We rent machine-tending equipment to small job shops, and I want to add a mobile robot: a driving base with a six-axis collaborative arm on top that parks at a machine tool and loads it. Figure on 120 a year. It has to carry 10 kg at the tool flange (count 150 N when it lifts briskly), reach 700 mm past its own front edge at a 900 mm table height, and once parked repeat to 0.2 mm. The grippers we own fit ISO 9409-1-50-4-M6.

The shops are tight and rough. It must pass a 900 mm doorway, turn round in a 1.2 m aisle, drive at 1.3 m/s, cope with uneven floors and roll over 4 mm door strips. Our van's tail lift takes 300 kg. It has to notice people on every side and stop. The arm gets coolant splashes, so IP54 there. Our chargers are 48 V, and I want 6 hours on a charge. It should also recharge itself at our existing docks, which press two contact bars, 85 and 121 mm above the floor, against its rear with about 100 N in all.

Customers will ram it with pallet trucks and leave it flat in a gangway. One person must be able to push a dead unit clear, and our technicians must be able to change covers, battery or a joint drive with hand tools. I'd like parts and assembly to stay under $45,000 a unit. At these numbers we can't bury a fortune in tooling, so keep that in mind when you choose how things get made.

## Design

## What the reach costs

The table lies 700 mm beyond the front edge, and the arm stands in the middle of a base about 900 long. I take links of 525 and 570 mm and a hand of 181: 1,276 mm from the waist axis to the flange. The shoulder sits 861 above the floor, close to table height.

Stretched level, the payload asks 98 N × 1.276 m = 125 N m of the shoulder. The arm's own weight adds about 140. With the load's centre 100 mm beyond the flange, the estimate is 278 N m.

Swinging the arm also pushes sideways at shoulder height, so a shoulder torque counts up to an estimated 1.83 times at the floor. The safety controller therefore limits the upright shoulder to 250 N m: 250 × 1.83 = 460 N m at the floor. The base must hold that.

## Choices weighed

I plan on 270 kg, or 2,650 N, with 29 kg of it ballast.

| Question | Option | At our limits | Result |
|---|---|---|---|
| Parked stability | Stay on the wheels | 2,650 N × 0.17 m to the rocker shaft = 450 N m | tips onto the rockers' stops at 460 |
| | More ballast in place of jacks | 492 kg for the jacks' margin | over 300 kg |
| | Four corner jacks | 2,650 N × 0.31 m = 821 N m | chosen |
| Uneven floor | Drive wheels fixed between casters | a dip under the middle unloads them | loses |
| | Wheel and front caster on a rocker | follows a dip of about 10 mm | chosen |
| Joint gears | Planetary, 3 arcmin play | 1.1 mm at the flange | misses 0.2 mm |
| | Strain wave, encoder on the output | practically no play | chosen |
| Arm castings | Die cast | a $30,000 die adds $250 a piece over 120 | loses on cost |
| | Sand cast | patterns and core boxes only | chosen |
| Seeing people | Two scanners at corners | bodies reach down to 165 mm, jack heads up to 170 | collide |
| | One on each side | free of the jacks | chosen |

## A base that rolls, then stands

Two 150 mm drive wheels on the centre line let the base turn on the spot. Each hangs on a 15 mm steel rocker with one front caster. Both rockers turn on a 25 mm cross shaft, 170 ahead of centre, and pins stop them at ±2.5°. Two rear casters hang from bridges.

The motors give 2 × 18 N m / 0.075 m = 480 N continuously. Grip sets the real limit: about 0.28 of the weight rests on the drive wheels, so 740 N × 0.6 = 440 N.

The jacks stand 712 × 620 mm apart. The worst one carries 687 N of weight, payload included, and 492 N from a diagonal 460 N m, 1,179 N in all, against 1,200 rated. A stop on the brakes alone (660 N m) lifts the opposite jack for a moment and raises that to 1,410, within the 2,000 N peak.

Five steel bars, 50 wide and 100 high, stand on the chassis plate ahead of the middle. The battery pulls the weight some 15 mm to the rear; by estimate the bars bring its centre back to within 2 mm of the middle between the jacks.

The arm's load runs from the foot through a 15 mm deck, four 40 mm posts and the 10 mm rim plate into two 20 mm steel side walls directly below, then into the 8 mm chassis plate. In that same stop the hardest pulled of the foot's eight M8 screws sees at most 4 × 660 / (8 × 0.192) = 1,720 N.

The chassis plate's nose ends 0.5 mm behind the skirt, front and rear, so a blow there, 32 to 40 mm above the floor, goes into 8 mm steel. Higher up, the sheet dents and is replaced.

## Six drives in three sizes

Three T-shaped housings each hold two equal drives at right angles. That gives three castings and three drive sizes for six axes. Each drive has a frameless motor, strain-wave gear at 120:1, crossed roller bearing, brake and two encoders.

| Axis | Asked, N m | Motor through gear | Gear's average limit | Brake |
|---|---|---|---|---|
| Shoulder | 278 | 351 | 281 | 436 |
| Elbow | 127 | 150 | 140 | 194 |
| Wrist pitch | 30 | 37 | 51 | 61 |

On a level floor the waist carries no gravity torque. Its bearing carries the 278 N m as tilt, 417 in a brisk lift: 2 × 417 / 0.113 m = 7.4 kN of equivalent load, to be checked against the bearing's rating. The forearm roll holds the same 30 N m as the pitch when the wrist is bent, and a few more for the forearm's own sideways bend, against 140. With the load's centre 100 mm off its axis, the flange holds 98 N × 0.1 m = 10 N m, against 37.

The upper arm runs beside its housings. The forearm bends sideways to let the wrist fold past it.

## Pieces and how they are made

| Pieces | Material | Process and what it asks |
|---|---|---|
| Chassis, side walls, rockers | steel S235, 8 to 20 mm | laser cut, drilled and tapped, edges of walls and rockers milled; flat outlines |
| Ballast | steel S235, flat bar 100 × 50 | sawn to 174 and 110, drilled and tapped |
| Deck, rim plate | aluminium 6061-T6, 15 and 10 mm | laser cut, drilled; deck edge routed |
| Skirt, shell, scanner slot | steel DC01, 1.5 to 3 mm | laser cut, bent, rolled, shell and slot welded, powder coated; single curves only |
| Three housings, upper arm, forearm | aluminium A356 | sand cast with cores, T6, milled; walls 4.5 to 6, 2 mm stock |
| Foot, caps, end ring, motor carriers | aluminium 6061-T6 | turned, drilled; foot and end ring also milled |
| Output flanges | aluminium 7075-T6 | turned |
| Rotor shafts; hollow shafts | 42CrMo4; stainless 304 | turned and ground; drawn tube |
| Rocker bushes | phosphor bronze | turned |
| Socket panel | PA12 | powder printed, no tool |
| Battery guides, pad insulator | acetal | laser cut |

Motors, gears, bearings, brakes, wheel gearmotors, casters, jacks, scanners, controllers and battery are bought.

## Power and cables

The battery is 48 V, 30 Ah: 1,440 Wh over 6 hours is 240 W on average. Two contactors in series cut the drives. A small buffer battery keeps the logic alive.

No cable runs outside the arm. Power and bus pass from joint to joint through hollow shafts with 18, 14 and 9 mm sleeves, as loose cores that take the twist. There are no hoses. The two dock pads are dead until a relay detects the charger.

## Building and mending it

Drives are built on the bench and screwed into the housings. The running gear, ballast, electrics, scanner slot, rim plate and deck go onto the chassis, then the arm is added joint by joint. The screws of the four middle joints are reached through openings under round caps, the waist's from below the foot before it goes on the deck, and the flange's through the end ring. The foot and the tool flange have no seal of their own, so each is set on a film of sealant, renewed whenever it comes off. Wheels, skirt, shell and battery go on last, so each comes off with the arm in place. Encoder rings are held by set screws, so a drive can be opened from the rear without breaking a bond.

## Check against the brief

The model that follows still lacks three things that must be in before it goes out: lower scanners, sprung rear casters and a fork guard.

| Target | Verdict |
|---|---|
| 10 kg, 150 N | to be tested; the estimates fit narrowly: held level, the shoulder uses 278 N m of 281; at half a g it needs 1.5 × 278 = 417 of its 450 peak, the elbow 1.5 × 127 = 190 of 200 |
| 700 mm past the front | met with the hand level: 1,276 − 480 = 796, measured from the stop button; missed with the hand pointing straight down, about 590. Longer links would overload the shoulder: is 590 enough for picking from above? |
| 0.2 mm repeat | to be tested; deck and jacks flex too |
| Tool flange | met: four M6 on a 50 mm circle, 63 mm rim, 31.5 mm recess, 6 mm pin hole |
| 900 mm door | met: 786 over screw heads |
| 1.2 m aisle | met by the base, 1.05 m circle; the arm must park inside it |
| 1.3 m/s | met: 1.5 |
| Uneven floor | missed on a twisted floor, to be tested on others; the rockers follow about 10 mm, but the rear casters are fixed to the body, so a twisted floor can unload a rocker and its drive wheel: they must be sprung, at a rate to be worked out, and hang clear of the floor once the jacks lift the base its 10 mm |
| 4 mm strips | missed from rest: square on, the front casters ask 515 N against 440 of grip, so the drive program must back off and take them rolling, which is to be tested |
| 300 kg | to be weighed; 270 planned, since a tally by units gives nearly 240 and the ballast adds 29 |
| People on every side | missed for a person lying down, only some 200 mm high: nothing below about 215 is seen. The scanners must look out lower; how battery, jacks and drive wheels make room has to be worked out. The rest is to be tested |
| IP54 arm | to be tested; seals at every turning seam and cap, and a film of sealant under the tool flange and the foot |
| 48 V, 6 hours | nominal voltage met, 48 on both sides; what full-charge voltage do your chargers give? It must suit a lithium iron phosphate pack. Hours to be tested, since computer, scanners, fans, radio and arm brakes alone draw 115 W |
| Dock | heights met: pads at 85 and 121 mm; the sheet's give under 100 N to be tested |
| Pallet trucks | missed for raised forks, which can reach the battery; low blows are to be tested, since only the plate's edge is solid and the covers dent. A steel guard at fork height must stop them, removable at the rear, clear of the dock's pads and below the scanners' view, with the brake handles and the jacks' key holes still in reach; whether it fits round the battery's handle is still open. The worst jack has 1,200 − 1,179 = 21 N left, so a guard spread evenly may add 4 × 21 = 84 N, some 8 kg; what it weighs beyond that must come off the ballast, with the centre kept between the jacks |
| Push a dead unit | pushing force to be tested; I reckon 2,650 N × 0.03 = 80 N to roll and, at an assumed 3 N m a wheel, 2 × 3 / 0.075 m = 80 N to turn the motors, 160 N in all. The buffer's charge frees the wheel brakes. If it is empty too, a key raises the jacks, and two locking handles in the skirt's front free the brakes by cable. Each start turns the motors against their brakes, which finds a handle left out |
| Hand-tool service | covers and battery met, as hexagon keys undo their M4 and M5 screws; joint drives to be tested, since the waist's needs the whole arm, about 40 kg, lifted off the deck: two people must do it in two lifts, parting it at the shoulder |
| 120 a year, $45,000 | not costed, so parts and assembly must be priced before release; sand castings, flat-cut sheet and shared drives serve it |

Two more points stay open. The gears reach nominal life at averages of 178, 87 and 31 N m, so constant work at full reach and load shortens it. How heavy are your usual parts, how far out do they go and how often? From that I must work out the cycle's average torque before release. A stop on the brakes alone may put 660 N m on the floor, and the brake's full grip 436 × 1.83 = 798. Without ballast the base would weigh 240 kg, centred 15 mm too far back, and hold only 2,350 N × 0.295 m = 693 N m; with it, it holds 2,650 N × 0.31 m = 821. In return, the worst jack carries 1,179 N of its 1,200. That needs a tipping test before the first rental, with the load on each jack measured.

design.py (build123d, millimetres) builds the pieces and their assembly, and ends with product, the parts list, where each made piece names the folder of its shop programs. Its other words: bodies: what moves as one, the first standing still; joins: how the copies of a body hold; joints: a tree, each at 0 in the pose drawn; stops: copies that meet at the end of a range; couples: gears, screws, belts and cables; rolls: how it runs on the floor; cables: drawn only; order: each copy with the way it comes from, and how far; show: about six seconds of the product at work; along: threaded on before the wire is fixed; yearly: how many are made in a year; spec: the ratings, loads, sizes and flows of such a product; drives: what moves each axis; tools: tool points with their payload. Part 1 of 4:

FILE: design.py
"""Mobile manipulator: a differential-drive base, a control cabinet and a six-axis collaborative arm for 10 kg."""

import functools
import math
from types import SimpleNamespace as Sizes

from build123d import *


# ---------------------------------------------------------------- fits and threads
SLIP = 0.08  # comes off a pilot's diameter
CENTRING = 0.02  # likewise, on the fine-turned pilot that centres a gear on its motor
GEAR_FIT = 0.01  # between the ground pilots of a gear set and its bearing
GLUE = 0.04  # bond line on a diameter
PRESS = 0.04  # on ground seats and the end shields' pilots
RUNNING = 0.06
PIN_GRIP = 0.02  # an undersize reamer for the hole that holds a dowel
BEARING_GRIP = 0.01  # k5 on shafts, N7 in bores
LEAD = 0.5  # lead-in chamfer
PITCH = {2.5: 0.45, 3: 0.5, 4: 0.7, 5: 0.8, 6: 1, 8: 1.25, 10: 1.5, 12: 1.75}
CORE = {2.5: 2.05, 3: 2.5, 4: 3.3, 5: 4.2, 6: 5, 8: 6.8, 10: 8.5, 12: 10.2}
CLEAR = {2.5: 2.9, 3: 3.4, 4: 4.5, 5: 5.5, 6: 6.6, 8: 9, 10: 11, 12: 13.5}
HEAD = {2.5: 4.5, 3: 5.5, 4: 7, 5: 8.5, 6: 10, 8: 13, 10: 16}
COUNTERBORE = {3: 6, 4: 8, 5: 9.5, 6: 11}
KEY = {2.5: 2, 3: 2.5, 4: 3, 5: 4, 6: 5, 8: 6, 10: 8}

# ---------------------------------------------------------------- body
HALF_WIDTH, HALF_LENGTH = 390, 450
FRONT_FLAT, FLANK_R, FLANK_ANGLE, CORNER_R = 135, 370, 41, 4
SHEET, TOP_SHEET = 1.5, 2
COVER_GAP = 1  # between the halves of skirt and shell, and round the slot's floor
SKIRT_Z, SLOT_Z, RIM_Z, SHELL_Z, TOP_Z, DECK_Z = 30, 208, 271, 281, 580, 583
SLOT_FLOOR, SLOT_OPENING = 3, (530, 310, 10)
NECK_X, NECK_Y, NECK_R, NECK_HEIGHT = 385, 170, 40, 62
NECK_TURN = 135  # the neck's corners turn on inward, and leave a niche in each side for a scanner
RIM_OPENING = (300, 200, 25)
DECK_D, DECK_T, DECK_HOLE = 690, 15, 60  # thickness and cable hole
LEDGE = Sizes(d=716, gap=2, ears=(772, 30))  # the deck reaches under the shell's top and its two seams, and carries their gasket
GASKET = Sizes(width=10, t=3)  # foam, squeezed by a third
ANTENNA = Sizes(at=[(0, 310)], d=50, height=16, thread=16, pitch=1.5, stud=24, hole=16.5, nut=(22, 5))  # behind the arm's foot
TRIM = Sizes(t=1.5, lip=8)
CHASSIS_Z, CHASSIS_T, CHASSIS_INSET = 40, 8, 6
CHASSIS_NOSE = Sizes(width=250, gap=0.5)  # close behind the skirt at both ends, it takes knocks and the charger's push
WALL_X, WALL_T, WALL_HALF, WALL_ARCH = 250, 20, 150, (100, 90)
WALL_SOLE = Sizes(half=205, toe=65, knee=135)
WALL_SCREWS_Y = (-190, -75, 75, 190)
POST_D, POST_Y, POST_THREAD, POST_FLATS = 40, 115, 25, (36, 30)
POSTS = [(x, y) for x in (-WALL_X, WALL_X) for y in (-POST_Y, POST_Y)]
BUTTON_HOLE = 22.3  # IEC 60947-5-1 panel hole
STOP_Z, POWER_Z, STOP_TRAVEL = 512, 97, 4
REAR_BUTTONS = [(x, STOP_Z) for x in (-70, 0, 70)]  # reset, stop, brake release
BRAKE_HANDLES = [(50, POWER_Z), (-50, POWER_Z)]  # in the skirt's front, for the right and the left wheel
SHELL_SCREWS = [((k - 1.5) * 56, 562) for k in range(4)]
BRACKET = Sizes(t=5, r=5, width=44, foot=42, height=48, thread_z=35, holes=[(-12, 30), (12, 30)])
SKIRT_SIDE = [(y, CHASSIS_Z + BRACKET.thread_z) for y in (110, 240)]  # screws in each side of a half
SHELL_SIDE = [(110, SHELL_Z + BRACKET.thread_z)]
STAY = Sizes(t=5, r=5, width=240, foot=42, height=293, holes=[(x, 28) for x in (-95, 0, 95)], window=46)
FAN = Sizes(size=80, pitch=71.5, bore=76, depth=25, flange=5.5, at=[(-62, 400), (62, 400)])  # they blow in through filter mats; the air leaves by the rim plate and the wheel openings
VENTS = [(x, z + 9 * k) for x, z in FAN.at for k in range(-3, 4)]
VENT_SLOT = (58, 5)
# The neck shades both flanks from the scanners at the ends; those in its niches see 146 degrees each, and close the field.
SCANNER = Sizes(x=347, y=385, head=68, height=50, body=(100, 76, 40), screws=[(x, y) for x in (-43, 43) for y in (-25, 25)])
SCANNER_POST = Sizes(d=20, at=[(x, -SCANNER.y) for x in (-125, 125)] + [(x, -205) for x in (-350, 350)], top=(4, 11), foot=(6, 15))  # they carry the slot's floor and its scanner clear of the skirt
PORT = Sizes(angle=25, half=13, z=125, height=42, floor=348, wall=3, frame=6)
PORT_LUGS, PORT_RIBS = [(-80, 13), (48, 23)], (-87, 30)  # the right ones keep clear of the jack
PORT_SOCKETS = {"USB": [(-52, 9), (-52, -9)], "Video": [(4, 9), (4, -9)], "Network": [(56, 3)]}
SOCKET_NOSE = {"USB": (16, 8), "Video": (17, 8), "Network": (16, 14)}
SOCKET_PITCH = 28
DOOR = Sizes(z=103, opening=(216, 130), size=(260, 144), t=2, screws=[(x, z) for x in (-120, 120) for z in (-48, 48)], window=(150, 62))
INSULATOR = Sizes(size=(204, 90), t=6, screws=[(x, z) for x in (-92, 92) for z in (-34, 34)])
PAD = Sizes(size=(160, 22), t=5, z=(-18, 18), screws=(-55, 55), sleeve=(5.3, 10), sleeve_hole=10.5, washer=(5.3, 15, 1.2))
BATTERY = Sizes(size=(200, 350, 120), y=230, ear=20, screws=[(x, 415) for x in (-60, 60)])
HANDLE = Sizes(inside=(112, 30), bar=10, z=98)  # on the battery's rear face
BATTERY_GUIDE = Sizes(size=(22, 100), t=6, gap=0.5, y=175, lead_in=(9, 30), holes=[(12, 15), (12, 60)])
DRAWER = Sizes(size=(76, 36, 60), y=35, nose=(50, 16, 24), nose_z=18, ear=20, screws=[(x, 6) for x in (-22, 22)])  # the battery plugs into it as it slides home
STRAP = Sizes(t=2, r=2, width=40, inside=(204, 122), foot=32, y=150, holes=[(-122, 0), (122, 0)])
# Bars on both sides of the pivot shaft; they outweigh the battery's pull to the rear.
BALLAST = {
    "Long ballast": Sizes(size=(174, 50, 100), at=[(150, -129), (150, -77), (-150, -129)], screws=(-60, 60)),
    "Short ballast": Sizes(size=(110, 50, 100), at=[(182, -215), (-182, -215)], screws=(-35, 35)),
}
BALLAST_SCREWS = [(x + a, y) for b in BALLAST.values() for x, y in b.at for a in b.screws]

# ---------------------------------------------------------------- running gear
WHEEL_D, WHEEL_WIDTH, TRACK = 150, 40, 630
AXLE_Z = WHEEL_D / 2
PIVOT_Y, PIVOT_D = -170, 25
JACK = Sizes(x=356, y=310, flange=(44, 84, 6), column=(42, 80), head=(44, 44, 50), rod=20, collar=(26, 10), foot=(36, 8), hole=40, stroke=40, key=6, screws=[(x, y) for x in (-14, 14) for y in (-33, 33)])
JACK_KEY_Z = JACK.column[1] + JACK.head[2] / 2
KEY_HOLE, KEY_HOLES = 10, [(JACK.y, CHASSIS_Z + JACK_KEY_Z)]  # in the skirt's sides; a hexagon key winds each jack up through them
ROCKER_X, ROCKER_T = 270, 15
ROCK_STOP = Sizes(y=85, rise=15, pin=16, length=45, hole=38)
ROCK = round(math.degrees((ROCK_STOP.hole - ROCK_STOP.pin) / 2 / math.hypot(ROCK_STOP.y - PIVOT_Y, ROCK_STOP.rise)), 2)
BUSH = Sizes(d=32, flange=40, collar=9.5, length=39, grip=0.06, closes=0.04)  # its bore closes to size as it is pressed in
GEARMOTOR = Sizes(d=80, length=85, pilot=60, circle=70, shaft=20, reach=40, motor=60, motor_length=135)
CASTER = Sizes(x=222, y=320, d=75, trail=25, tread=21, gap=10, height=100, plate=(84, 70, 4), room=150, holes=[(x, y) for x in (-32, 32) for y in (-25, 25)])
CASTER_PAD = Sizes(t=10, screws_y=(-22, 22))
BRIDGE = Sizes(t=6, r=6, width=80, inside=(146, CASTER.height - CHASSIS_Z), foot=32, holes=[(x, y) for x in (-101, 101) for y in (-25, 25)])
MOTOR_WINDOW, WHEEL_WINDOW = (40, 345, 48), (262, 400, 78)  # from x, to x, half length; a wheel comes off sideways

# ---------------------------------------------------------------- electrics
POWER_BOARD = Sizes(size=(76, 120), at=(198, 0), lift=10, holes=[(x, y) for x in (-33, 33) for y in (-55, 55)])  # in the cabinet, under the deck
POWER_TERMINALS = {"switched": (-22, -40), "return": (22, -40), "left drive": (-22, -8), "right drive": (22, -8), "arm return": (-22, 20), "arm": (-22, 42), "chopper": (22, 40)}
SIDES, CORNERS = ("right", "left"), ("front right", "front left", "rear right", "rear left")

# Bought units: case, places, height of the plate that carries it, sockets.
UNITS = {
    "Fuse holder": Sizes(size=(70, 30, 30), at=[(185, 80)], z=CHASSIS_Z, sockets=["in", "logic", "out"]),
    "Contactor": Sizes(size=(54, 44, 58), at=[(-188, 95), (-188, 195)], z=CHASSIS_Z, sockets=["in", "coil and mirror", "out"]),
    "Precharge resistor": Sizes(size=(50, 28, 16), at=[(-188, 145)], z=CHASSIS_Z, sockets=["in", "out"]),
    "Precharge relay": Sizes(size=(54, 30, 36), at=[(-188, -80)], z=CHASSIS_Z, sockets=["out", "coil and mirror", "in"]),
    "Charge relay": Sizes(size=(90, 50, 40), at=[(0, -120)], z=CHASSIS_Z, sockets=["pack minus", "pad minus", "computer", "pad plus", "pack plus"]),
    "Wheel driver": Sizes(size=(84, 130, 34), at=[(66, -255), (-66, -255)], z=CHASSIS_Z, sockets=["power", "24 V", "motor", "computer", "safety"]),
    "Jack driver": Sizes(size=(70, 100, 30), at=[(188, 175)], z=CHASSIS_Z, sockets=["24 V", "computer", "safety", *CORNERS]),
    "Brake chopper": Sizes(size=(150, 50, 28), at=[(0, -355)], z=CHASSIS_Z, sockets=["power"]),
    "Arm fuse": Sizes(size=(40, 60, 30), at=[(194, 100)], z=SHELL_Z, sockets=["in", "out"]),
    "Arm controller": Sizes(size=(280, 170, 95), at=[(0, 235)], z=SHELL_Z, sockets=["24 V", "logic", "safety", "trunk", "pendant", "computer", "safe A", "safe B"]),
    "Computer": Sizes(size=(220, 140, 55), at=[(0, -235)], z=SHELL_Z,
                      sockets=["24 V", "safety", "left wheel", "front scanner", "charge", "right wheel", "arm", "radio", "right scanner",
                               "left scanner", "battery", "rear scanner", "jacks", *[f"panel {k}" for k in range(5)]]),
    "Safety controller": Sizes(size=(140, 90, 70), at=[(-255, -235)], z=SHELL_Z,
                               sockets=["front stop", "front scanner", "rear scanner", "right wheel", "left wheel", "jacks", "computer",
                                        "safe relay", "24 V", "reset", "rear stop", "release", "arm", "precharge",
                                        "left scanner", "right scanner", "joints", "contactor 1", "contactor 2"]),
    "Safe relay": Sizes(size=(54, 80, 60), at=[(-200, 0)], z=SHELL_Z, sockets=["in", "coil and mirror", "out A", "out B"]),
    "Buffer": Sizes(size=(80, 150, 70), at=[(-320, 0)], z=SHELL_Z, sockets=["safe", "remote", "minus", "plus", "converter", "logic"]),
    "Radio": Sizes(size=(100, 70, 28), at=[(255, -235)], z=SHELL_Z, sockets=["computer", "antenna", "12 V"]),
    "Converter 24 V": Sizes(size=(150, 100, 42), at=[(-270, 225)], z=SHELL_Z, sockets=["in", "safety", "computer", "right wheel", "left wheel", "fan 1", "fan 2", "radio", "arm", "jacks"]),
    "Converter 12 V": Sizes(size=(100, 70, 32), at=[(265, 225)], z=SHELL_Z, sockets=["in", "out"]),
}
UNIT_EAR, UNIT_FLANGE, UNIT_SOCKET, SOCKET_GAP = 14, 3, (13, 18, 8), 3

# ---------------------------------------------------------------- arm: lengths and pose
SHOULDER_HEIGHT, UPPER_ARM, FOREARM, HAND = 278, 525, 570, 181
POSE = Sizes(waist=27, shoulder=-41.5, elbow=-89.5, twist=-7, pitch=-40, flange=35)
SEAM = 1  # gap between a housing and the link that it turns
BEARING_WIDTH, SHIELD_T, SHIELD_SPIGOT, BOSS_Z, PCB, READER_T = 7, 7, 2, 15, 1.6, 8.5
CASE_SCREWS, SPLINE_SCREWS = 12, 16  # as the gear sets are drilled
PILOT = 4  # depth to which an output flange centres its link
PRY_GROOVE = (2.5, 1.2)  # depth and width of the seam under a cap's rim, which takes a screwdriver's blade
SEAL_CORD, SEAL_GROOVE, CAP_SPIGOT = 2, (2.7, 1.5), 6  # the groove's width and depth: a quarter squeezed, 78% full
GUIDE = 2  # thickness of the encoder reader's plate, whose bore centres the hollow shaft's tail
# An encoder ring lies on each side of the reader, against a shoulder. Two set screws hold its hub, so a drive comes apart from the rear without harm.
ENCODER = Sizes(gap=0.5, width=5, screw=(2.5, 4), angles=(180, 270))
SEAM_LIP = 0.3  # a seam seal's lip is bent back so far by the housing's face
TUBE_LIP = 1.5  # the hollow shaft bottoms on it in the output flange, which sets the output encoder's air gap
HAT_SPIGOT, HUB_TEETH = 1.5, (12, 1.5, 2.5)  # height of the flexspline's spigot; number, height and width of a brake hub's teeth


def drive_size(**given):
    """One size of joint drive. Levels run along its axis from the seat in the housing, + toward the output."""
    s = Sizes(**given)
    s.z_hat = s.flange + s.hat
    s.z_race = s.z_hat + s.race_width
    s.z_spline = s.z_race + s.spline_width
    s.z_out = s.z_spline + s.output_t
    s.z_stack = -1 - s.winding
    s.z_rear = s.z_stack - s.stack - s.winding - 3
    s.z_shield = s.z_rear - SHIELD_T
    s.z_hub = s.z_shield - s.brake_length - 0.5
    s.z_reader = s.z_shield - s.spacer
    s.z_board = s.z_reader - READER_T
    s.z_ring = s.z_reader - GUIDE - ENCODER.gap
    s.z_heads = s.z_race + s.screw + 0.5
    s.z_pocket = s.z_spline + s.nose[2] + 0.6
    s.output_d = s.spline_d + 4
    s.hat_bore = s.carrier_d - 2
    s.hat_spigot = s.hat_bore + 4
    s.tube_seat = s.tube[0] - 0.5
    s.z_lip = s.z_out - TUBE_LIP
    s.link_bore = s.tube[1] + 13
    s.reader_r = s.nose[0] / 2 + 8
    s.signal_r = s.reader_r + 8
    s.case_holes = ring_of(s.case_circle, CASE_SCREWS, 180 / CASE_SCREWS)
    s.tack_holes = ring_of(s.case_circle, 2, 0)
    s.spline_holes = ring_of(s.spline_circle, SPLINE_SCREWS, 180 / SPLINE_SCREWS)
    s.link_holes = ring_of(s.link_circle, s.link_count, 180 / s.link_count)
    s.dowel_hole = [(-s.link_circle / 2, 0)]
    s.spacer_holes = ring_of((s.carrier_d + s.stator_d) / 2 - 1, 4, 45)
    s.brake_holes = ring_of(s.brake_d - 7, 3, 90)
    s.sockets = ring_of(2 * s.socket_r, 4, 0)[:3]
    return s


def pole_place(s, station, pole):
    """Plus (1), signal plug (0) or minus (-1) at a drive board's station: TRUNK_IN, TO_LEG or ONWARD."""
    (x, y), aside = s.sockets[station], pole * s.pole_pitch
    return (x + aside, y) if station == TO_LEG else (x, y - aside)


def ring_of(d, count, start):
    """Places on a bolt circle."""
    return [(d / 2 * math.cos(math.radians(start + 360 * k / count)), d / 2 * math.sin(math.radians(start + 360 * k / count))) for k in range(count)]


# Hat-type strain-wave sets with their crossed roller bearings, frameless motors and brakes at catalogue sizes
# rated is the motor's continuous torque through the gear (351, 150 and 37 N m), and no more than the gear's limit for average torque (281, 140 and 51); peak is the gear's repeated peak.
# Level, with 10 kg 100 beyond the flange, the arm asks 278, 127 and 30 N m: 79, 85 and 82% of what the motors give. A thermistor in each winding trips its drive at 120 C.
# The gears give their nominal life at an average of 178, 87 and 31 N m over a work cycle.
LARGE = drive_size(size=32, ratio=120, d=142, case_circle=132, screw=5, case_screw=45, tack_screw=35, spline_screw=35, sink=14, ring=20, flange=8.5, hat=3.6,
                   race_width=24.4, race_bore=88, race_d=113, seal=(122, 4), flex_d=81, flex_t=0.8, spline_d=110, spline_width=14, spline_circle=100,
                   output_t=15, link_circle=80, link_count=12, link_thread=6, link_screw=25, web=12, dowel=(5, 12), carrier_d=120, stator_d=104, stator_bore=63,
                   stack=34, winding=6, bearing=(40, 52), nose=(35, 47, 7), hub_d=37, shaft_bore=26, tube=(24, 20), ring_seat=22, sleeve=18, brake_d=86, brake_length=19,
                   brake_screw=25, spacer=25, lead=5, socket_r=42, pole_pitch=11, core=6, plug_r=56, seam_seal=(143, 150, 4), rated=281, peak=450, speed=120)
MEDIUM = drive_size(size=25, ratio=120, d=110, case_circle=102, screw=4, case_screw=40, tack_screw=30, spline_screw=25, sink=12, ring=17, flange=8, hat=3,
                    race_width=20.7, race_bore=68, race_d=87, seal=(94, 4), flex_d=63, flex_t=0.7, spline_d=85, spline_width=10, spline_circle=77,
                    output_t=13, link_circle=56, link_count=12, link_thread=5, link_screw=20, web=10, dowel=(4, 10), carrier_d=93, stator_d=76, stator_bore=46,
                    stack=24, winding=5, bearing=(30, 42), nose=(25, 37, 7), hub_d=27, shaft_bore=21, tube=(20, 16), ring_seat=18, sleeve=14, brake_d=64, brake_length=19,
                    brake_screw=25, spacer=25, lead=4, socket_r=35, pole_pitch=9.5, core=4, plug_r=44, seam_seal=(111, 117, 4), rated=140, peak=200, speed=180)
SMALL = drive_size(size=17, ratio=120, d=80, case_circle=74, screw=3, case_screw=35, tack_screw=25, spline_screw=20, sink=11, ring=15, flange=7, hat=2.5,
                   race_width=17, race_bore=47, race_d=62, seal=(68, 3), flex_d=43, flex_t=0.6, spline_d=60, spline_width=6.5, spline_circle=54,
                   output_t=11, link_circle=36, link_count=6, link_thread=4, link_screw=16, web=8, dowel=(3, 8), carrier_d=66, stator_d=50, stator_bore=31,
                   stack=14, winding=4, bearing=(20, 32), nose=(17, 26, 5), hub_d=18.5, shaft_bore=14, tube=(13, 10), ring_seat=11.5, sleeve=9, brake_d=45, brake_length=14,
                   brake_screw=20, spacer=20, lead=3, socket_r=25, pole_pitch=3, core=2, plug_r=27, seam_seal=(81, 85, 3), rated=37, peak=70, speed=180)
TRUNK_IN, TO_LEG, ONWARD = range(3)
TRUNK_GRIP = Sizes(bore=2.6, length=8, squeeze=0.2)  # keeps the flange's twist off the tool board's plug
LEAD_ANGLE, BRAKE_ANGLE, READER_ANGLES, THERMISTOR_ANGLE = 270, 345, (150, 182), 205  # where the leads of motor, brake, both encoder channels and thermistor reach the board


def cap_size(r, height, opening, screw, screw_r, count=2):
    return Sizes(r=r, height=height, opening=opening, screw=screw, holes=ring_of(2 * screw_r, count, 90), lip=2 * screw + 4, thread=2 * screw)


SHOULDER_CAP, ELBOW_CAP = cap_size(73, 9, 50, 4, 58), cap_size(54, 9, 35, 4, 42)
WRIST_CAP, ROOT_CAP = cap_size(40, 8, 25, 3, 31), cap_size(44, 7, 33.5, 3, 38.5)

# Two-axis modules: the leg runs along +X, the barrel's output looks to -Y, and its rear is cut on a slant.
SHOULDER = Sizes(drive=LARGE, r=82, front_r=80.5, leg_r=79.9, leg_end_r=80, leg=200, front=88, rear=80, slant=8, blend=16, wall=6, cap=cap_size(82, 13, 64, 4, 71, 4))
ELBOW = Sizes(drive=MEDIUM, r=70, front_r=62, leg_r=67, leg_end_r=62, leg=150, front=82, rear=62, slant=10, blend=22, wall=5, cap=cap_size(69, 11, 53, 4, 60, 4))
WRIST = Sizes(drive=SMALL, r=51, front_r=45, leg_r=46.5, leg_end_r=44, leg=120, front=62, rear=48, slant=10, blend=14, wall=4.5, cap=cap_size(50, 8, 37, 3, 43, 4))
MODULES = (SHOULDER, ELBOW, WRIST)

FOOT = Sizes(r=107, plinth=17, sweep=160, height=SHOULDER_HEIGHT - SHOULDER.leg - SEAM, room_r=60, bolts=ring_of(192, 8, 22.5), scallop=17, seat=10,
             dowel=[(0, 80)], socket_z=17, socket_flat=98, vent_z=9, vent_angle=-45)

# Upper arm: x, half width, then y of the inner face, the creases and the crown.
BEAM = [(0, 73, -92, -180, -195), (88, 69, -91, -187, -201), (175, 60, -91, -189, -203), (262, 53, -90, -187, -200), (350, 50, -89, -180, -193), (437, 51, -87, -168, -180), (UPPER_ARM, 54, -86, -153, -165)]
BEAM_EDGE, BEAM_CAMBER, HUB_BLEND, LINK_WALL = 13, 4, 12, 5
# Forearm: x, outer y, widest y, inner y, half width, fullness; and the line of the scoop that clears the wrist.
HORN = [(151, -62, 0, 62, 62, 2), (186, -101, -7, 63, 63, 2.15), (225, -128, -29, 59, 62, 2.3), (270, -140, -61, 38, 57, 2.4), (325, -146, -90, -2, 50, 2.4),
        (385, -149, -108, -41, 46, 2.4), (447, -147, -115, -63, 43, 2.4), (510, -141, -114, -69, 41, 2.4), (FOREARM, -134, -108, -70, 39, 2.4)]
SCOOP = [(228, -47), (262, -52), (300, -67), (350, -84), (420, -93), (500, -94), (600, -84)]
SCOOP_CAMBER, SCOOP_EDGE, SCOOP_DRAFT = 9, 6, 4
CAST_STOCK = 2  # a heat treater brings the castings to T6 before they are milled; the wax fillets of the core boxes are left out

TOOL = Sizes(r=44, length=53, room_r=23, spigot=63, proud=7, t=11, recess=31.5, depth=6.2, circle=50, pin=6,  # ISO 9409-1-50-4-M6
             screws=ring_of(54, 8, 22.5), dowel=[(-27, 0)], web=4, port_z=37, wire_z=45, buttons=(-45, 45), flat=40, socket=(34, 32))
TOOL_BOARD = Sizes(d=43, lift=5, holes=ring_of(SMALL.link_circle, 3, 0)[1:], socket=(11, 0), buttons=[(8, -7.5), (8, 7.5)])

# ---------------------------------------------------------------- frames
TO_FRONT, TO_END, FLIP = Rot(90, 0, 0), Rot(0, 90, 0), Rot(180, 0, 0)  # turn z to -y, to +x, to -z
FOOT_AT = Pos(0, 0, DECK_Z)
WAIST_AT = FOOT_AT * Pos(0, 0, SHOULDER_HEIGHT) * Rot(0, 0, POSE.waist)
SHOULDER_AT = WAIST_AT * TO_END
UPPER_AT = WAIST_AT * Rot(0, POSE.shoulder - 90, 0)
ELBOW_AT = UPPER_AT * Pos(UPPER_ARM, 0, 0) * Rot(0, POSE.elbow, 0)
FOREARM_AT = ELBOW_AT * Rot(POSE.twist, 0, 0)
WRIST_AT = FOREARM_AT * Pos(FOREARM, 0, 0) * Rot(0, POSE.pitch, 0)
RING_AT = WRIST_AT * Rot(POSE.flange, 0, 0) * Pos(WRIST.leg + SEAM, 0, 0) * TO_END * Rot(0, 0, -45)


def barrel_seat(m):
    return Pos(0, m.drive.sink - m.front, 0) * TO_FRONT


def leg_seat(m):
    return Pos(m.leg - m.drive.sink, 0, 0) * TO_END


def rear_face(m):
    return Pos(0, m.rear, 0) * Rot(0, 0, m.slant) * Rot(-90, 0, 0)


def hub(drive, seat, mouth_r, end_r, length, cap):
    """The end of a link that is screwed to a drive's output, and the face for its cap."""
    mouth = drive.sink + SEAM
    return Sizes(drive=drive, seat=seat, mouth=mouth, mouth_r=mouth_r, end_r=end_r, end=mouth + length, cap=cap, cap_at=seat * Pos(0, 0, mouth + length))


SHOULDER_HUB = hub(LARGE, barrel_seat(SHOULDER), 80, 74.5, 115, SHOULDER_CAP)
ELBOW_HUB = hub(MEDIUM, Pos(UPPER_ARM, 0, 0) * barrel_seat(ELBOW) * Rot(0, 0, 180), 62, 55.5, 94, ELBOW_CAP)
ROOT_HUB = hub(MEDIUM, leg_seat(ELBOW) * Rot(0, 0, -90), 62, 62, SCOOP[0][0] - HORN[0][0], ROOT_CAP)
WRIST_HUB = hub(SMALL, Pos(FOREARM, 0, 0) * barrel_seat(WRIST) * Rot(0, 0, 180), 45, 41, 79, WRIST_CAP)
FOOT_SEAT = Pos(0, 0, FOOT.height + SEAM + LARGE.sink) * FLIP
RING_SEAT = Pos(0, 0, -SMALL.sink - SEAM)
LEG_TURN = Rot(0, 0, 45)  # a leg's drive is turned so that its socket faces the barrel's
# The wrist's drives are set round by whole screw pitches, so that the leg's plug and its wires stand free over the low side of the barrel's board
CASE_PITCH = 360 / CASE_SCREWS
WRIST_BARREL_AT, WRIST_LEG_TURN = WRIST_AT * Rot(0, -3 * CASE_PITCH, 0), LEG_TURN * Rot(0, 0, -2 * CASE_PITCH)

# Each axis: its drive, where the fixed and the turning parts lie, their bodies, and its range from the upright arm.
AXES = [
    Sizes(name="waist", drive=LARGE, case=SHOULDER_AT * leg_seat(SHOULDER) * LEG_TURN, out=FOOT_AT * FOOT_SEAT, housing="shoulder module", link="base", swing=360, way=-1),
    Sizes(name="shoulder", drive=LARGE, case=SHOULDER_AT * barrel_seat(SHOULDER), out=UPPER_AT * SHOULDER_HUB.seat, housing="shoulder module", link="upper arm", swing=135, way=-1),
    Sizes(name="elbow", drive=MEDIUM, case=ELBOW_AT * barrel_seat(ELBOW), out=UPPER_AT * ELBOW_HUB.seat, housing="elbow module", link="upper arm", swing=150, way=-1),
    Sizes(name="twist", drive=MEDIUM, case=ELBOW_AT * leg_seat(ELBOW) * LEG_TURN, out=FOREARM_AT * ROOT_HUB.seat, housing="elbow module", link="forearm", swing=180, way=1),
    Sizes(name="pitch", drive=SMALL, case=WRIST_BARREL_AT * barrel_seat(WRIST), out=FOREARM_AT * WRIST_HUB.seat, housing="wrist module", link="forearm", swing=150, way=-1),
    Sizes(name="flange", drive=SMALL, case=WRIST_AT * leg_seat(WRIST) * WRIST_LEG_TURN, out=RING_AT * RING_SEAT, housing="wrist module", link="hand", swing=360, way=1),
]


# ================================================================ features
def broken(points):
    """A profile of (r, z) corners, with a chamfer in place of each corner marked "c"."""
    out = []
    for before, corner, after in zip(points[-1:] + points, points, points[1:] + points[:1]):
        if corner[-1] == "c":
            for other in (before, after):
                k = LEAD / math.dist(corner[:2], other[:2])
                out.append((corner[0] + k * (other[0] - corner[0]), corner[1] + k * (other[1] - corner[1])))
        else:
            out.append(corner)
    return out


def outline_of(points, plane=Plane.XY):
    """A face through the corners; a third number is the radius of the arc that arrives at its corner."""
    with BuildSketch(plane) as sketch:
        with BuildLine():
            for a, b in zip(points, points[1:] + points[:1]):
                RadiusArc(a[:2], b[:2], b[2]) if len(b) > 2 else Line(a[:2], b[:2])
        make_face()
    return sketch.sketch


def turned(profile, at=Location(), mode=Mode.ADD):
    """Revolves an (r, z) profile about the z axis of a frame."""
    revolve(at * outline_of(broken(profile), Plane.XZ), Axis.Z.located(at), mode=mode)


def band(bore, d, z0, z1):
    """The profile of a plain ring."""
    return [(bore / 2, z0), (d / 2, z0), (d / 2, z1), (bore / 2, z1)]


def drill(places, d, top, depth, at=Location()):
    """Holes down from the level top."""
    with Locations(*[at * Pos(x, y, top) for x, y in places]):
        Cylinder(d / 2, depth, align=(Align.CENTER, Align.CENTER, Align.MAX), mode=Mode.SUBTRACT)


def core_depth(size, depth):
    """How deep the tap drill goes for a blind thread."""
    return depth + 2 * PITCH[size]


def tap(places, size, top, depth, at=Location()):
    """Blind threads down from the level top."""
    drill(places, size, top, depth, at)
    drill(places, CORE[size], top, core_depth(size, depth), at)


def countersink(places, size, top, at=Location()):
    """Seats for ISO 10642 heads."""
    with Locations(*[at * Pos(x, y, top) for x, y in places]):
        Cone(size / 2, 1.12 * size, 0.62 * size, align=(Align.CENTER, Align.CENTER, Align.MAX), mode=Mode.SUBTRACT)


def block(size, z=0, at=(0, 0), r=0, mode=Mode.ADD):
    """A box standing on the level z, with upright edges of radius r."""
    with BuildSketch(Plane.XY.offset(z)) as sketch:
        with Locations(at):
            RectangleRounded(size[0], size[1], r) if r else Rectangle(size[0], size[1])
    extrude(sketch.sketch, amount=size[2], mode=mode)


def ring_piece(profile):
    with BuildPart() as piece:
        turned(profile)
    return piece.part


def female(size, places, z0, z1, pitch=None):
    return [{"male": False, "d": size, "pitch": pitch or PITCH[size], "from": [x, y, z0], "to": [x, y, z1]} for x, y in places]


def male(size, z0, z1, pitch=None):
    return [{"male": True, "d": size, "pitch": pitch or PITCH[size], "from": [0, 0, z0], "to": [0, 0, z1]}]


# ================================================================ standard parts
def hexagon(across, z):
    with BuildSketch(Plane.XY.offset(z)) as sketch:
        RegularPolygon(across / 2, 6, major_radius=False)
    return sketch.sketch


def shank(d, length):
    point = min(0.12 * d, 0.6)
    return [(0, -length), (d / 2 - point, -length), (d / 2, point - length)]


@functools.cache
def make_cap_screw(d, length):
    with BuildPart() as screw:
        turned([*shank(d, length), (d / 2, 0), (HEAD[d] / 2, 0), (HEAD[d] / 2, 0.9 * d), (0.45 * HEAD[d], d), (0, d)])
        extrude(hexagon(KEY[d], d), amount=-0.55 * d, mode=Mode.SUBTRACT)
    return screw.part


@functools.cache
def make_button_screw(d, length):
    r, height = 0.95 * d, 0.55 * d
    with BuildPart() as screw:
        turned([*shank(d, length), (d / 2, 0), (r, 0), (r, 0.15 * height), (0.4 * r, height, -r), (0, height)])
        extrude(hexagon(0.6 * d, height), amount=-0.35 * d, mode=Mode.SUBTRACT)
    return screw.part


@functools.cache
def make_sunk_screw(d, length):
    with BuildPart() as screw:
        turned([*shank(d, length), (d / 2, -0.62 * d), (1.12 * d, 0), (0, 0)])
        extrude(hexagon(0.6 * d, 0), amount=-0.44 * d, mode=Mode.SUBTRACT)
    return screw.part


@functools.cache
def make_set_screw(d, length):
    with BuildPart() as screw:
        turned([*shank(d, length), (d / 2, 0), (0, 0)])
        extrude(hexagon(d / 2, 0), amount=-d / 2, mode=Mode.SUBTRACT)
    return screw.part


@functools.cache
def make_nut(d, across, height):
    with BuildPart() as nut:
        extrude(hexagon(across, 0), amount=height)
        drill([(0, 0)], d, height, height)
    return nut.part


@functools.cache
def make_lock_nut(d, across, body, height):
    with BuildPart() as nut:
        extrude(hexagon(across, 0), amount=body)
        turned([(0, body), (0.47 * across, body), (0.4 * across, height), (0, height)])
        drill([(0, 0)], d, height, height)
    return nut.part


@functools.cache
def make_washer(bore, d, t):
    return ring_piece(band(bore, d, 0, t))


@functools.cache
def make_pin(d, length):
    return ring_piece([(0, 0), (0.4 * d, 0), (d / 2, 0.1 * d), (d / 2, length - 0.1 * d), (0.4 * d, length), (0, length)])


@functools.cache
def make_stud():
    return ring_piece([(0, -50), (6, -50, "c"), (6, 0, "c"), (0, 0)])


@functools.cache
def make_clinch_nut():
    return ring_piece([(2, -0.9), (2.7, -0.9), (2.7, 0), (3.95, 0), (3.95, 2), (2, 2)])


@functools.cache
def make_spacer(length):
    """Hexagon spacer, M3 stud below and M3 thread above."""
    with BuildPart() as spacer:
        extrude(hexagon(5, 0), amount=length)
        turned([*shank(3, 12 if length > 10 else 6), (1.5, 0), (0, 0)])
        drill([(0, 0)], 3, length, 8)
    return spacer.part


@functools.cache
def make_ball_race(bore, d, width, outer):
    split = bore + 0.32 * (d - bore)
    return ring_piece(band(split + 0.06, d, 0, width) if outer else band(bore, split, 0, width))


@functools.cache
def make_lip_seal(bore, d, width):
    return ring_piece([(d / 2, 0), (d / 2, width), (bore / 2 + 1, width), (bore / 2 - 0.15, 0.3 * width), (bore / 2 + 1, 0), (bore / 2 + 1.7, width - 1), (d / 2 - 0.8, width - 1), (d / 2 - 0.8, 0)])


def cap_groove(cap):
    """Diameter at the floor of a cap's O-ring groove."""
    return 2 * (cap.opening - SEAL_GROOVE[1])


def make_o_ring(cap):
    with BuildPart() as ring:
        Torus((cap_groove(cap) + SEAL_CORD) / 2, SEAL_CORD / 2)
    return ring.part


# ================================================================ joint drives
def carrier_profile(s):
    rim, case, stator, bearing = (s.d - SLIP) / 2, s.carrier_d / 2, s.stator_d / 2, (s.bearing[1] - BEARING_GRIP) / 2
    spigot, lip = (s.hat_bore - CENTRING) / 2, 1 + BEARING_WIDTH
    return [(stator, s.z_rear, "c"), (case, s.z_rear, "c"), (case, 0), (rim, 0, "c"), (rim, s.flange), (spigot, s.flange), (spigot, s.flange + 1.2, "c"),
            (bearing + 3, s.flange + 1.2), (bearing + 3, BOSS_Z, "c"), (bearing, BOSS_Z, "c"), (bearing, lip + 2), (bearing - 2, lip + 2), (bearing - 2, lip),
            (bearing, lip), (bearing, 0, "c"), (stator - 1.5, 0), (stator - 1.5, s.z_stack), (stator, s.z_stack)]


SPACER_THREAD = 7


def make_stator_carrier(s):
    with BuildPart() as carrier:
        turned(carrier_profile(s))
        drill(s.case_holes, CLEAR[s.screw], s.flange, s.flange)
        drill(s.tack_holes, s.screw, s.flange, s.flange)
        tap(s.spacer_holes, 3, -s.z_rear, SPACER_THREAD, Rot(0, 180, 0))
    return carrier.part


def shield_profile(s):
    """Its short pilot is turned in one chucking with the bearing's seat. The spacers draw it tight into the carrier, so no play moves the wave generator off centre."""
    case, spigot, bearing, top = s.carrier_d / 2, (s.stator_d + PRESS) / 2, (s.bearing[1] - BEARING_GRIP) / 2, s.z_rear + SHIELD_SPIGOT
    floor = top - BEARING_WIDTH - 0.1
    return [(bearing - 2, s.z_shield), (case, s.z_shield, "c"), (case, s.z_rear), (spigot, s.z_rear), (spigot, top, "c"), (bearing, top, "c"), (bearing, floor), (bearing - 2, floor)]


def lead_radius(s):
    """Where the motor's leads pass the end shield and the brake."""
    return (s.brake_d + s.lead) / 2 + 0.5


def make_end_shield(s):
    with BuildPart() as shield:
        turned(shield_profile(s))
        drill(s.spacer_holes, CLEAR[3], s.z_rear, SHIELD_T)
        drill(s.brake_holes, 3, s.z_rear + SHIELD_SPIGOT, SHIELD_T + SHIELD_SPIGOT)
        with BuildSketch(Plane.XY.offset(s.z_shield)):
            with Locations(Rot(0, 0, LEAD_ANGLE) * Pos(lead_radius(s) + 10, 0)):
                SlotCenterToCenter(20, s.lead + 3)
        extrude(amount=SHIELD_T + SHIELD_SPIGOT, mode=Mode.SUBTRACT)
    return shield.part


def make_lead_sleeve(s):
    return ring_piece(band(s.lead + 1, s.lead + 3 - GLUE, s.z_shield, s.z_shield + 5))


def rotor_shaft_profile(s):
    bore, seat, rotor = s.shaft_bore / 2, (s.bearing[0] + BEARING_GRIP) / 2, (s.bearing[0] + 3 - GLUE) / 2
    hub, nose = (s.hub_d + PRESS) / 2, (s.nose[0] - CENTRING) / 2
    tail, tip, shoulder = s.z_hub - ENCODER.width, s.z_pocket - 0.1, s.z_rear + SHIELD_SPIGOT
    return [(bore, tail), (nose, tail, "c"), (nose, s.z_hub), (hub, s.z_hub), (hub, s.z_hub + 9), (seat, s.z_hub + 9, "c"), (seat, shoulder), (rotor, shoulder, "c"), (rotor, s.z_stack),
            (rotor + 2, s.z_stack), (rotor + 2, s.z_stack + 3), (seat + 1.5, s.z_stack + 3), (seat + 1.5, 1), (seat, 1), (seat, s.z_race + 0.5, "c"), (hub, s.z_race + 0.5),
            (hub, s.z_spline, "c"), (nose, s.z_spline), (nose, tip, "c"), (bore, tip)]


def make_rotor_shaft(s):
    with BuildPart() as shaft:
        turned(rotor_shaft_profile(s))
    return shaft.part


def output_profile(s):
    rim, spline, pocket, bore, lip = (s.output_d - SLIP) / 2, s.spline_d / 2, s.nose[1] / 2, s.tube_seat / 2, (s.tube[1] + 0.5) / 2
    return [(lip, s.z_out), (lip, s.z_lip), (bore, s.z_lip), (bore, s.z_pocket + 0.6, "c"), (pocket - 2, s.z_pocket + 0.6), (pocket - 2, s.z_pocket), (pocket, s.z_pocket), (pocket, s.z_spline, "c"),
            (spline, s.z_spline), (spline, s.z_spline - 2, "c"), (rim, s.z_spline - 2), (rim, s.z_out, "c")]


def make_output_flange(s):
    with BuildPart() as flange:
        turned(output_profile(s))
        drill(s.spline_holes, CLEAR[s.screw], s.z_out, s.output_t)
        drill(s.spline_holes, COUNTERBORE[s.screw], s.z_out, s.screw + 0.5)
        drill(s.link_holes, s.link_thread, s.z_out, s.output_t)
        drill(s.dowel_hole, s.dowel[0] - PIN_GRIP, s.z_out, s.output_t)
    return flange.part


def hollow_shaft_profile(s):
    d, bore, tail, ring, seat = s.tube[0] / 2, s.tube[1] / 2, s.z_ring - ENCODER.width, (s.ring_seat - CENTRING) / 2, (s.tube_seat - GLUE) / 2
    return [(bore, tail), (ring, tail, "c"), (ring, s.z_ring), (seat, s.z_ring), (seat, s.z_hub - 3), (d, s.z_hub - 3), (d, s.z_pocket), (seat, s.z_pocket), (seat, s.z_lip, "c"), (bore, s.z_lip)]


def make_hollow_shaft(s):
    with BuildPart() as shaft:
        turned(hollow_shaft_profile(s))
    return shaft.part


def make_cable_sleeve(s):
    """Keeps the twisting trunk off the edges of the hollow shaft and the board."""
    return ring_piece(band(s.sleeve, s.tube[1] - GLUE, s.z_board - PCB - 1, s.z_out + 1))


def make_trunk_grip():
    """A slit bush, laid round the cores once their plug is through."""
    return ring_piece(band(TRUNK_GRIP.bore, SMALL.sleeve + TRUNK_GRIP.squeeze, SMALL.z_out + 1 - TRUNK_GRIP.length, SMALL.z_out + 1))


def board_size(s):
    """Outside diameter and the hole for the cable."""
    return s.carrier_d, s.tube[1] + 3


def board_notch(s):
    """Width of the notch through which a large motor's leads come to the terminals on the cap's side; the small motor has a plug."""
    return 0 if s is SMALL else s.lead + 3


def make_drive_board(s):
    d, hole = board_size(s)
    with BuildPart() as board:
        with BuildSketch():
            Circle(d / 2)
            Circle(hole / 2, mode=Mode.SUBTRACT)
            if board_notch(s):
                with Locations(Rot(0, 0, -LEAD_ANGLE) * Pos(s.plug_r + 10, 0)):
                    SlotCenterToCenter(20, board_notch(s), mode=Mode.SUBTRACT)
        extrude(amount=PCB)
        drill(s.spacer_holes, 3.2, PCB, PCB)
    return board.part


def make_stator(s):
    iron, bore, end = (s.stator_d - GLUE) / 2, s.stator_bore / 2, s.z_stack - s.stack
    return ring_piece([(bore, end), (bore + 1, end), (bore + 1, end - s.winding, "c"), (iron - 2, end - s.winding), (iron - 2, end), (iron, end), (iron, s.z_stack),
                       (iron - 2, s.z_stack), (iron - 2, -1, "c"), (bore + 1, -1, "c"), (bore + 1, s.z_stack), (bore, s.z_stack)])


def make_rotor(s):
    return ring_piece(band(s.bearing[0] + 3, s.stator_bore - 1, s.z_stack - s.stack, s.z_stack))


def make_flexspline(s):
    """The carrier's spigot centres the hat, and the hat's own spigot the output bearing."""
    rim, hat, tube, end = (s.d - SLIP) / 2, s.hat_bore / 2, s.flex_d / 2, s.z_spline - 0.5
    spigot, crest = (s.hat_spigot - GEAR_FIT) / 2, s.z_hat + HAT_SPIGOT
    with BuildPart() as spline:
        turned([(hat, s.flange), (rim, s.flange), (rim, s.z_hat), (spigot, s.z_hat), (spigot, crest, "c"), (hat, crest), (hat, s.z_hat), (tube, s.z_hat), (tube, end),
                (tube - s.flex_t, end), (tube - s.flex_t, s.z_hat - s.flex_t), (hat, s.z_hat - s.flex_t)])
        drill(s.case_holes + s.tack_holes, CLEAR[s.screw], s.z_hat, s.hat)
    return spline.part


def make_circular_spline(s):
    rim, teeth, spigot = (s.spline_d - SLIP) / 2, s.flex_d / 2 + 0.05, (s.race_bore - GEAR_FIT) / 2
    with BuildPart() as spline:
        turned([(teeth, s.z_race - 1.5), (spigot, s.z_race - 1.5), (spigot, s.z_race), (rim, s.z_race), (rim, s.z_spline, "c"), (teeth, s.z_spline)])
        drill(s.spline_holes, CLEAR[s.screw], s.z_spline, s.spline_width)
    return spline.part


def make_wave_generator(s):
    return ring_piece([(s.hub_d / 2, s.z_race + 0.5), (s.flex_d / 2 - s.flex_t - 0.04, s.z_race + 0.5, "c"), (s.flex_d / 2 - s.flex_t - 0.04, s.z_spline - 0.5), (s.hub_d / 2, s.z_spline - 0.5)])


def raceway(s, r):
    """The vee in which the crossed rollers run, from the rear to the front."""
    middle, roller = s.z_hat + 0.42 * s.race_width, 0.15 * s.race_width
    return [(r, middle - roller), (r + roller, middle), (r, middle + roller)]


def make_outer_race(s):
    rim, r, top, recess = (s.d - SLIP) / 2, s.race_d / 2 + 0.05, s.z_race - 1, s.z_hat + HAT_SPIGOT + 0.5
    with BuildPart() as race:
        turned([(rim, s.z_hat), (rim, top), (s.seal[0] / 2, top), (s.seal[0] / 2, top - s.seal[1]), (r, top - s.seal[1]), *raceway(s, r)[::-1], (r, recess), (s.hat_spigot / 2, recess), (s.hat_spigot / 2, s.z_hat)])
        drill(s.case_holes + s.tack_holes, CLEAR[s.screw], top, s.race_width)
    return race.part


def make_inner_race(s):
    r = s.race_d / 2
    with BuildPart() as race:
        turned([(s.race_bore / 2, s.z_hat + 1), (r, s.z_hat + 1), *raceway(s, r), (r, s.z_race), (s.race_bore / 2, s.z_race)])
        drill(s.spline_holes, s.screw, s.z_race, 0.75 * s.race_width - 1)
    return race.part


def make_brake(s):
    """Coil, springs, armature and cover plate, with the room for the disc between the last two."""
    bore, rim, end = s.hub_d / 2 + 3.5, s.brake_d / 2, s.z_hub + 0.5
    with BuildPart() as brake:
        turned([(bore, end), (rim, end, "c"), (rim, s.z_shield), (bore, s.z_shield), (bore, end + 5.2), (rim - 5.6, end + 5.2), (rim - 5.6, end + 2), (bore, end + 2)])
        drill(s.brake_holes, CLEAR[3], s.z_shield, s.brake_length)
    return brake.part


def hub_teeth(s, play=0):
    """The section of a brake's hub."""
    count, height, width = HUB_TEETH
    root = s.hub_d / 2 + 3 - height
    with BuildSketch() as sketch:
        Circle(root + play)
        with PolarLocations(root, count):
            Rectangle(2 * (height + play), width + 2 * play)
    return sketch.sketch


def make_brake_hub(s):
    with BuildPart() as toothed:
        extrude(Pos(0, 0, s.z_hub) * hub_teeth(s), amount=9)
        drill([(0, 0)], s.hub_d, s.z_hub + 9, 9)
    return toothed.part


def make_brake_disc(s):
    """It slides on the hub's teeth, so the springs clamp both its faces and put no thrust on the shaft."""
    with BuildPart() as disc:
        turned(band(0, s.brake_d - 12.2, s.z_hub + 2.6, s.z_hub + 5.6))
        extrude(Pos(0, 0, s.z_hub) * hub_teeth(s, RUNNING / 2), amount=9, mode=Mode.SUBTRACT)
    return disc.part


def motor_ring(s):
    """Bore and outside diameter of the motor's encoder ring, and the level of its shoulder."""
    return Sizes(bore=s.nose[0], d=s.nose[0] + 12, z=s.z_hub)


def output_ring(s):
    """It lies behind the reader, and is small enough to leave the board's underside free."""
    return Sizes(bore=s.ring_seat, d=s.ring_seat + 2 * ENCODER.screw[1], z=s.z_ring)


def set_screw_frames(ring):
    """On the ring's bore; z points out."""
    return [Rot(0, 0, angle) * Pos(ring.bore / 2, 0, ring.z - ENCODER.width / 2) * TO_END for angle in ENCODER.angles]


def encoder_ring(ring):
    wall = (ring.d - ring.bore) / 2
    with BuildPart() as piece:
        turned(band(ring.bore, ring.d, ring.z - ENCODER.width, ring.z))
        for at in set_screw_frames(ring):
            drill([(0, 0)], ENCODER.screw[0], wall, wall + 1, at)
    return piece.part


def make_motor_encoder(s):
    return encoder_ring(motor_ring(s))


def make_output_encoder(s):
    return encoder_ring(output_ring(s))


def make_encoder_reader(s):
    """One head for the motor's ring and one for the output's, each with a lead of its own, on a plate with four arms to the spacers."""
    reach = 2 * math.hypot(*s.spacer_holes[0])
    with BuildPart() as reader:
        with BuildSketch(Plane.XY.offset(s.z_reader)):
            Circle(s.reader_r)
            SlotCenterToCenter(reach, 6.5, rotation=45)
            SlotCenterToCenter(reach, 6.5, rotation=-45)
        extrude(amount=-GUIDE)
        drill([(0, 0)], s.tube_seat - GLUE + RUNNING, s.z_reader, GUIDE)
        with Locations(*[(x, y, s.z_board) for x, y in s.spacer_holes]):
            Cylinder(3, READER_T - 1, align=(Align.CENTER, Align.CENTER, Align.MIN))
        drill(s.spacer_holes, 3.2, s.z_reader, READER_T)
    return reader.part


def make_seam_seal(s):
    """Its body is pressed into a link's mouth. Its lip crosses the seam, pointing outward, and runs on the housing's face outside the bearing."""
    (bore, d, width), mouth = s.seam_seal, s.sink + SEAM
    return ring_piece([(bore / 2, mouth + width), (bore / 2, mouth + 0.3), (d / 2 - 0.3, s.sink - SEAM_LIP), (d / 2, s.sink + 0.1), (bore / 2 + 0.8, mouth + LEAD), (d / 2, mouth + LEAD), (d / 2, mouth + width, "c")])


# ================================================================ arm
def bulge(drop, length):
    """Radius of the arc that falls by drop over length from its crest."""
    return (drop**2 + length**2) / (2 * drop)


def tee(m, wall=0):
    """Barrel and leg of a module with the blend between them; with wall, the room inside."""
    far, crest = 1.6 * m.r + 20, -20
    arc = bulge(m.r - m.front_r, m.front - crest)
    radius = lambda z: m.r - wall - arc + math.sqrt(arc**2 - (z - crest) ** 2)
    with BuildPart() as body:
        turned([(0, -far), (radius(-far), -far), (radius(far), far, -arc), (0, far)], TO_FRONT * Rot(0, 0, 180))
        turned([(0, 0), (m.leg_r - wall, 0), (m.leg_end_r - wall, m.leg), (0, m.leg)], TO_END * Rot(0, 0, 90))
        fillet(body.edges().filter_by(GeomType.BSPLINE), m.blend + wall)
    return body.part


def module_skin(m):
    with BuildPart() as skin:
        add(tee(m))
        split(bisect_by=Plane.XZ.offset(m.front), keep=Keep.BOTTOM)
        split(bisect_by=Plane(rear_face(m)), keep=Keep.BOTTOM)
    return skin.part

def module_room(m):
    """What the core leaves free between the two drive seats and the rear lip."""
    s = m.drive
    with BuildPart() as room:
        add(tee(m, m.wall))
        split(bisect_by=Plane(rear_face(m)).offset(-m.cap.lip), keep=Keep.BOTTOM)
        split(bisect_by=Plane(barrel_seat(m)).offset(-1), keep=Keep.BOTTOM)
        turned([(0, -s.ring), (s.d / 2 + 1, -s.ring), (m.r + 6, 0), (0, 0)], barrel_seat(m), Mode.SUBTRACT)
        turned([(0, -s.ring), (s.case_circle / 2 + 2, -s.ring), (m.r + 6, -s.ring - 14), (m.r + 6, s.sink + 1), (0, s.sink + 1)], leg_seat(m), Mode.SUBTRACT)
    return room.part


def seat_profile(s):
    """The bores in a module that take a drive."""
    return [(0, -s.ring - 1), (s.carrier_d / 2 + 0.5, -s.ring - 1), (s.carrier_d / 2 + 0.5, 0), (s.d / 2, 0), (s.d / 2, s.sink - LEAD), (s.d / 2 + LEAD, s.sink), (0, s.sink)]


def case_thread(s):
    """Depth of the threads that hold a drive in its module."""
    return round(s.case_screw - s.z_race + 3)


def cap_seat(cap, at, depth):
    """The opening that a cap closes, and the threads for its screws."""
    turned([(0, -depth), (cap.opening, -depth), (cap.opening, -LEAD), (cap.opening + LEAD, 0), (0, 0)], at, Mode.SUBTRACT)
    tap(cap.holes, cap.screw, 0, cap.thread, at)


def module_housing(m):
    s = m.drive
    with BuildPart() as housing:
        add(module_skin(m))
        add(module_room(m), mode=Mode.SUBTRACT)
        for seat, turn in ((barrel_seat(m), Location()), (leg_seat(m), LEG_TURN)):
            turned(seat_profile(s), seat, Mode.SUBTRACT)
            tap(s.case_holes, s.screw, 0, case_thread(s), seat * turn)
        cap_seat(m.cap, rear_face(m) * Rot(0, 0, 45), m.cap.lip + 1)
    return housing.part


def make_shoulder_housing():
    return module_housing(SHOULDER)


def make_elbow_housing():
    return module_housing(ELBOW)


def make_wrist_housing():
    return module_housing(WRIST)


def socket_steps(s):
    """The bores in a link that hold the seam's seal, clear a drive's bearing and centre it on the output flange, from the mouth inward."""
    mouth, seal, floor, pilot = s.sink + SEAM, s.seam_seal[1] / 2, s.sink + SEAM + s.seam_seal[2], s.output_d / 2
    return [(seal + LEAD, mouth), (seal, mouth + LEAD), (seal, floor), (s.d / 2 + 1, floor), (s.d / 2 + 1, s.z_heads), (pilot + LEAD, s.z_heads),
            (pilot + LEAD, s.z_out - PILOT - LEAD), (pilot, s.z_out - PILOT), (pilot, s.z_out), (s.link_bore / 2, s.z_out)]


def output_holes(s, seat):
    """Screw holes and the dowel hole in a link's web."""
    drill(s.link_holes, CLEAR[s.link_thread], s.z_out + s.web, s.web, seat)
    drill(s.dowel_hole, s.dowel[0], s.z_out + s.web, s.web, seat)


def hub_skin(h):
    arc = 3 * bulge(h.mouth_r - h.end_r, h.end - h.mouth)
    turned([(0, h.mouth), (h.mouth_r, h.mouth), (h.end_r, h.end, -arc), (0, h.end)], h.seat * Rot(0, 0, 180))


def hub_seams(link):
    """Where a link's loft runs into its hubs."""
    return [edge for face in link.faces().filter_by(GeomType.REVOLUTION) for edge in face.edges().filter_by(GeomType.BSPLINE)]


def hub_room(h):
    """Keeps the metal round a hub's socket and lip, and opens the room between them."""
    floor, lip = h.drive.z_out + h.drive.web + CAST_STOCK, h.end - h.cap.lip
    turned([(0, 0), (h.mouth_r - 1.5, 0), (h.mouth_r - 2.5, floor), (0, floor)], h.seat * Rot(0, 0, 180), Mode.SUBTRACT)
    turned([(0, lip), (h.end_r - 1.5, lip), (h.end_r - 1.5, h.end + 20), (0, h.end + 20)], h.seat * Rot(0, 0, 180), Mode.SUBTRACT)
    turned([(0, floor), (h.end_r - LINK_WALL + 3, floor), (h.end_r - LINK_WALL + 0.5, lip), (0, lip)], h.seat * Rot(0, 0, 180))


def hub_machining(h):
    s = h.drive
    turned([(0, h.mouth), *socket_steps(s), (s.link_bore / 2, s.z_out + s.web + 1), (0, s.z_out + s.web + 1)], h.seat, Mode.SUBTRACT)
    cap_seat(h.cap, h.cap_at, h.end - s.z_out - s.web)
    output_holes(s, h.seat)


def beam_section(x, half, inner, crease, crown, wall):
    half, inner, crease, crown = half - wall, inner - wall, crease + 0.9 * wall, crown + wall
    with BuildSketch(Plane.YZ.offset(x)) as section:
        with BuildLine():
            ThreePointArc((crease, half), (crown, 0), (crease, -half))
            Line((crease, -half), (inner - BEAM_CAMBER, -half))
            ThreePointArc((inner - BEAM_CAMBER, -half), (inner, 0), (inner - BEAM_CAMBER, half))
            Line((inner - BEAM_CAMBER, half), (crease, half))
        make_face()
        fillet(section.vertices(), BEAM_EDGE - wall)
    return section.sketch


def upper_arm_skin():
    with BuildPart() as skin:
        loft([beam_section(*row, 0) for row in BEAM])
        hub_skin(SHOULDER_HUB)
        hub_skin(ELBOW_HUB)
        fillet(hub_seams(skin), HUB_BLEND)
    return skin.part


def upper_arm_room():
    with BuildPart() as room:
        loft([beam_section(*row, LINK_WALL) for row in BEAM])
        hub_room(SHOULDER_HUB)
        hub_room(ELBOW_HUB)
    return room.part


def make_upper_arm():
    with BuildPart() as arm:
        add(upper_arm_skin())
        add(upper_arm_room(), mode=Mode.SUBTRACT)
        hub_machining(SHOULDER_HUB)
        hub_machining(ELBOW_HUB)
    return arm.part


def horn_section(k, wall):
    x, outer, widest, inner, half, fullness = HORN[k]
    before, after = HORN[max(k - 1, 0)], HORN[min(k + 1, len(HORN) - 1)]
    outer += wall * math.hypot(1, (after[1] - before[1]) / (after[0] - before[0]))
    points = []
    for c, s in ring_of(2, 16, 0):
        reach = (abs(c) ** fullness + abs(s) ** fullness) ** (-1 / fullness)
        points.append((x, widest + reach * c * (inner - wall - widest if c > 0 else widest - outer), reach * s * (half - wall)))
    return Face(Wire([Edge.make_spline(points, periodic=True, parameters=list(range(17)))]))
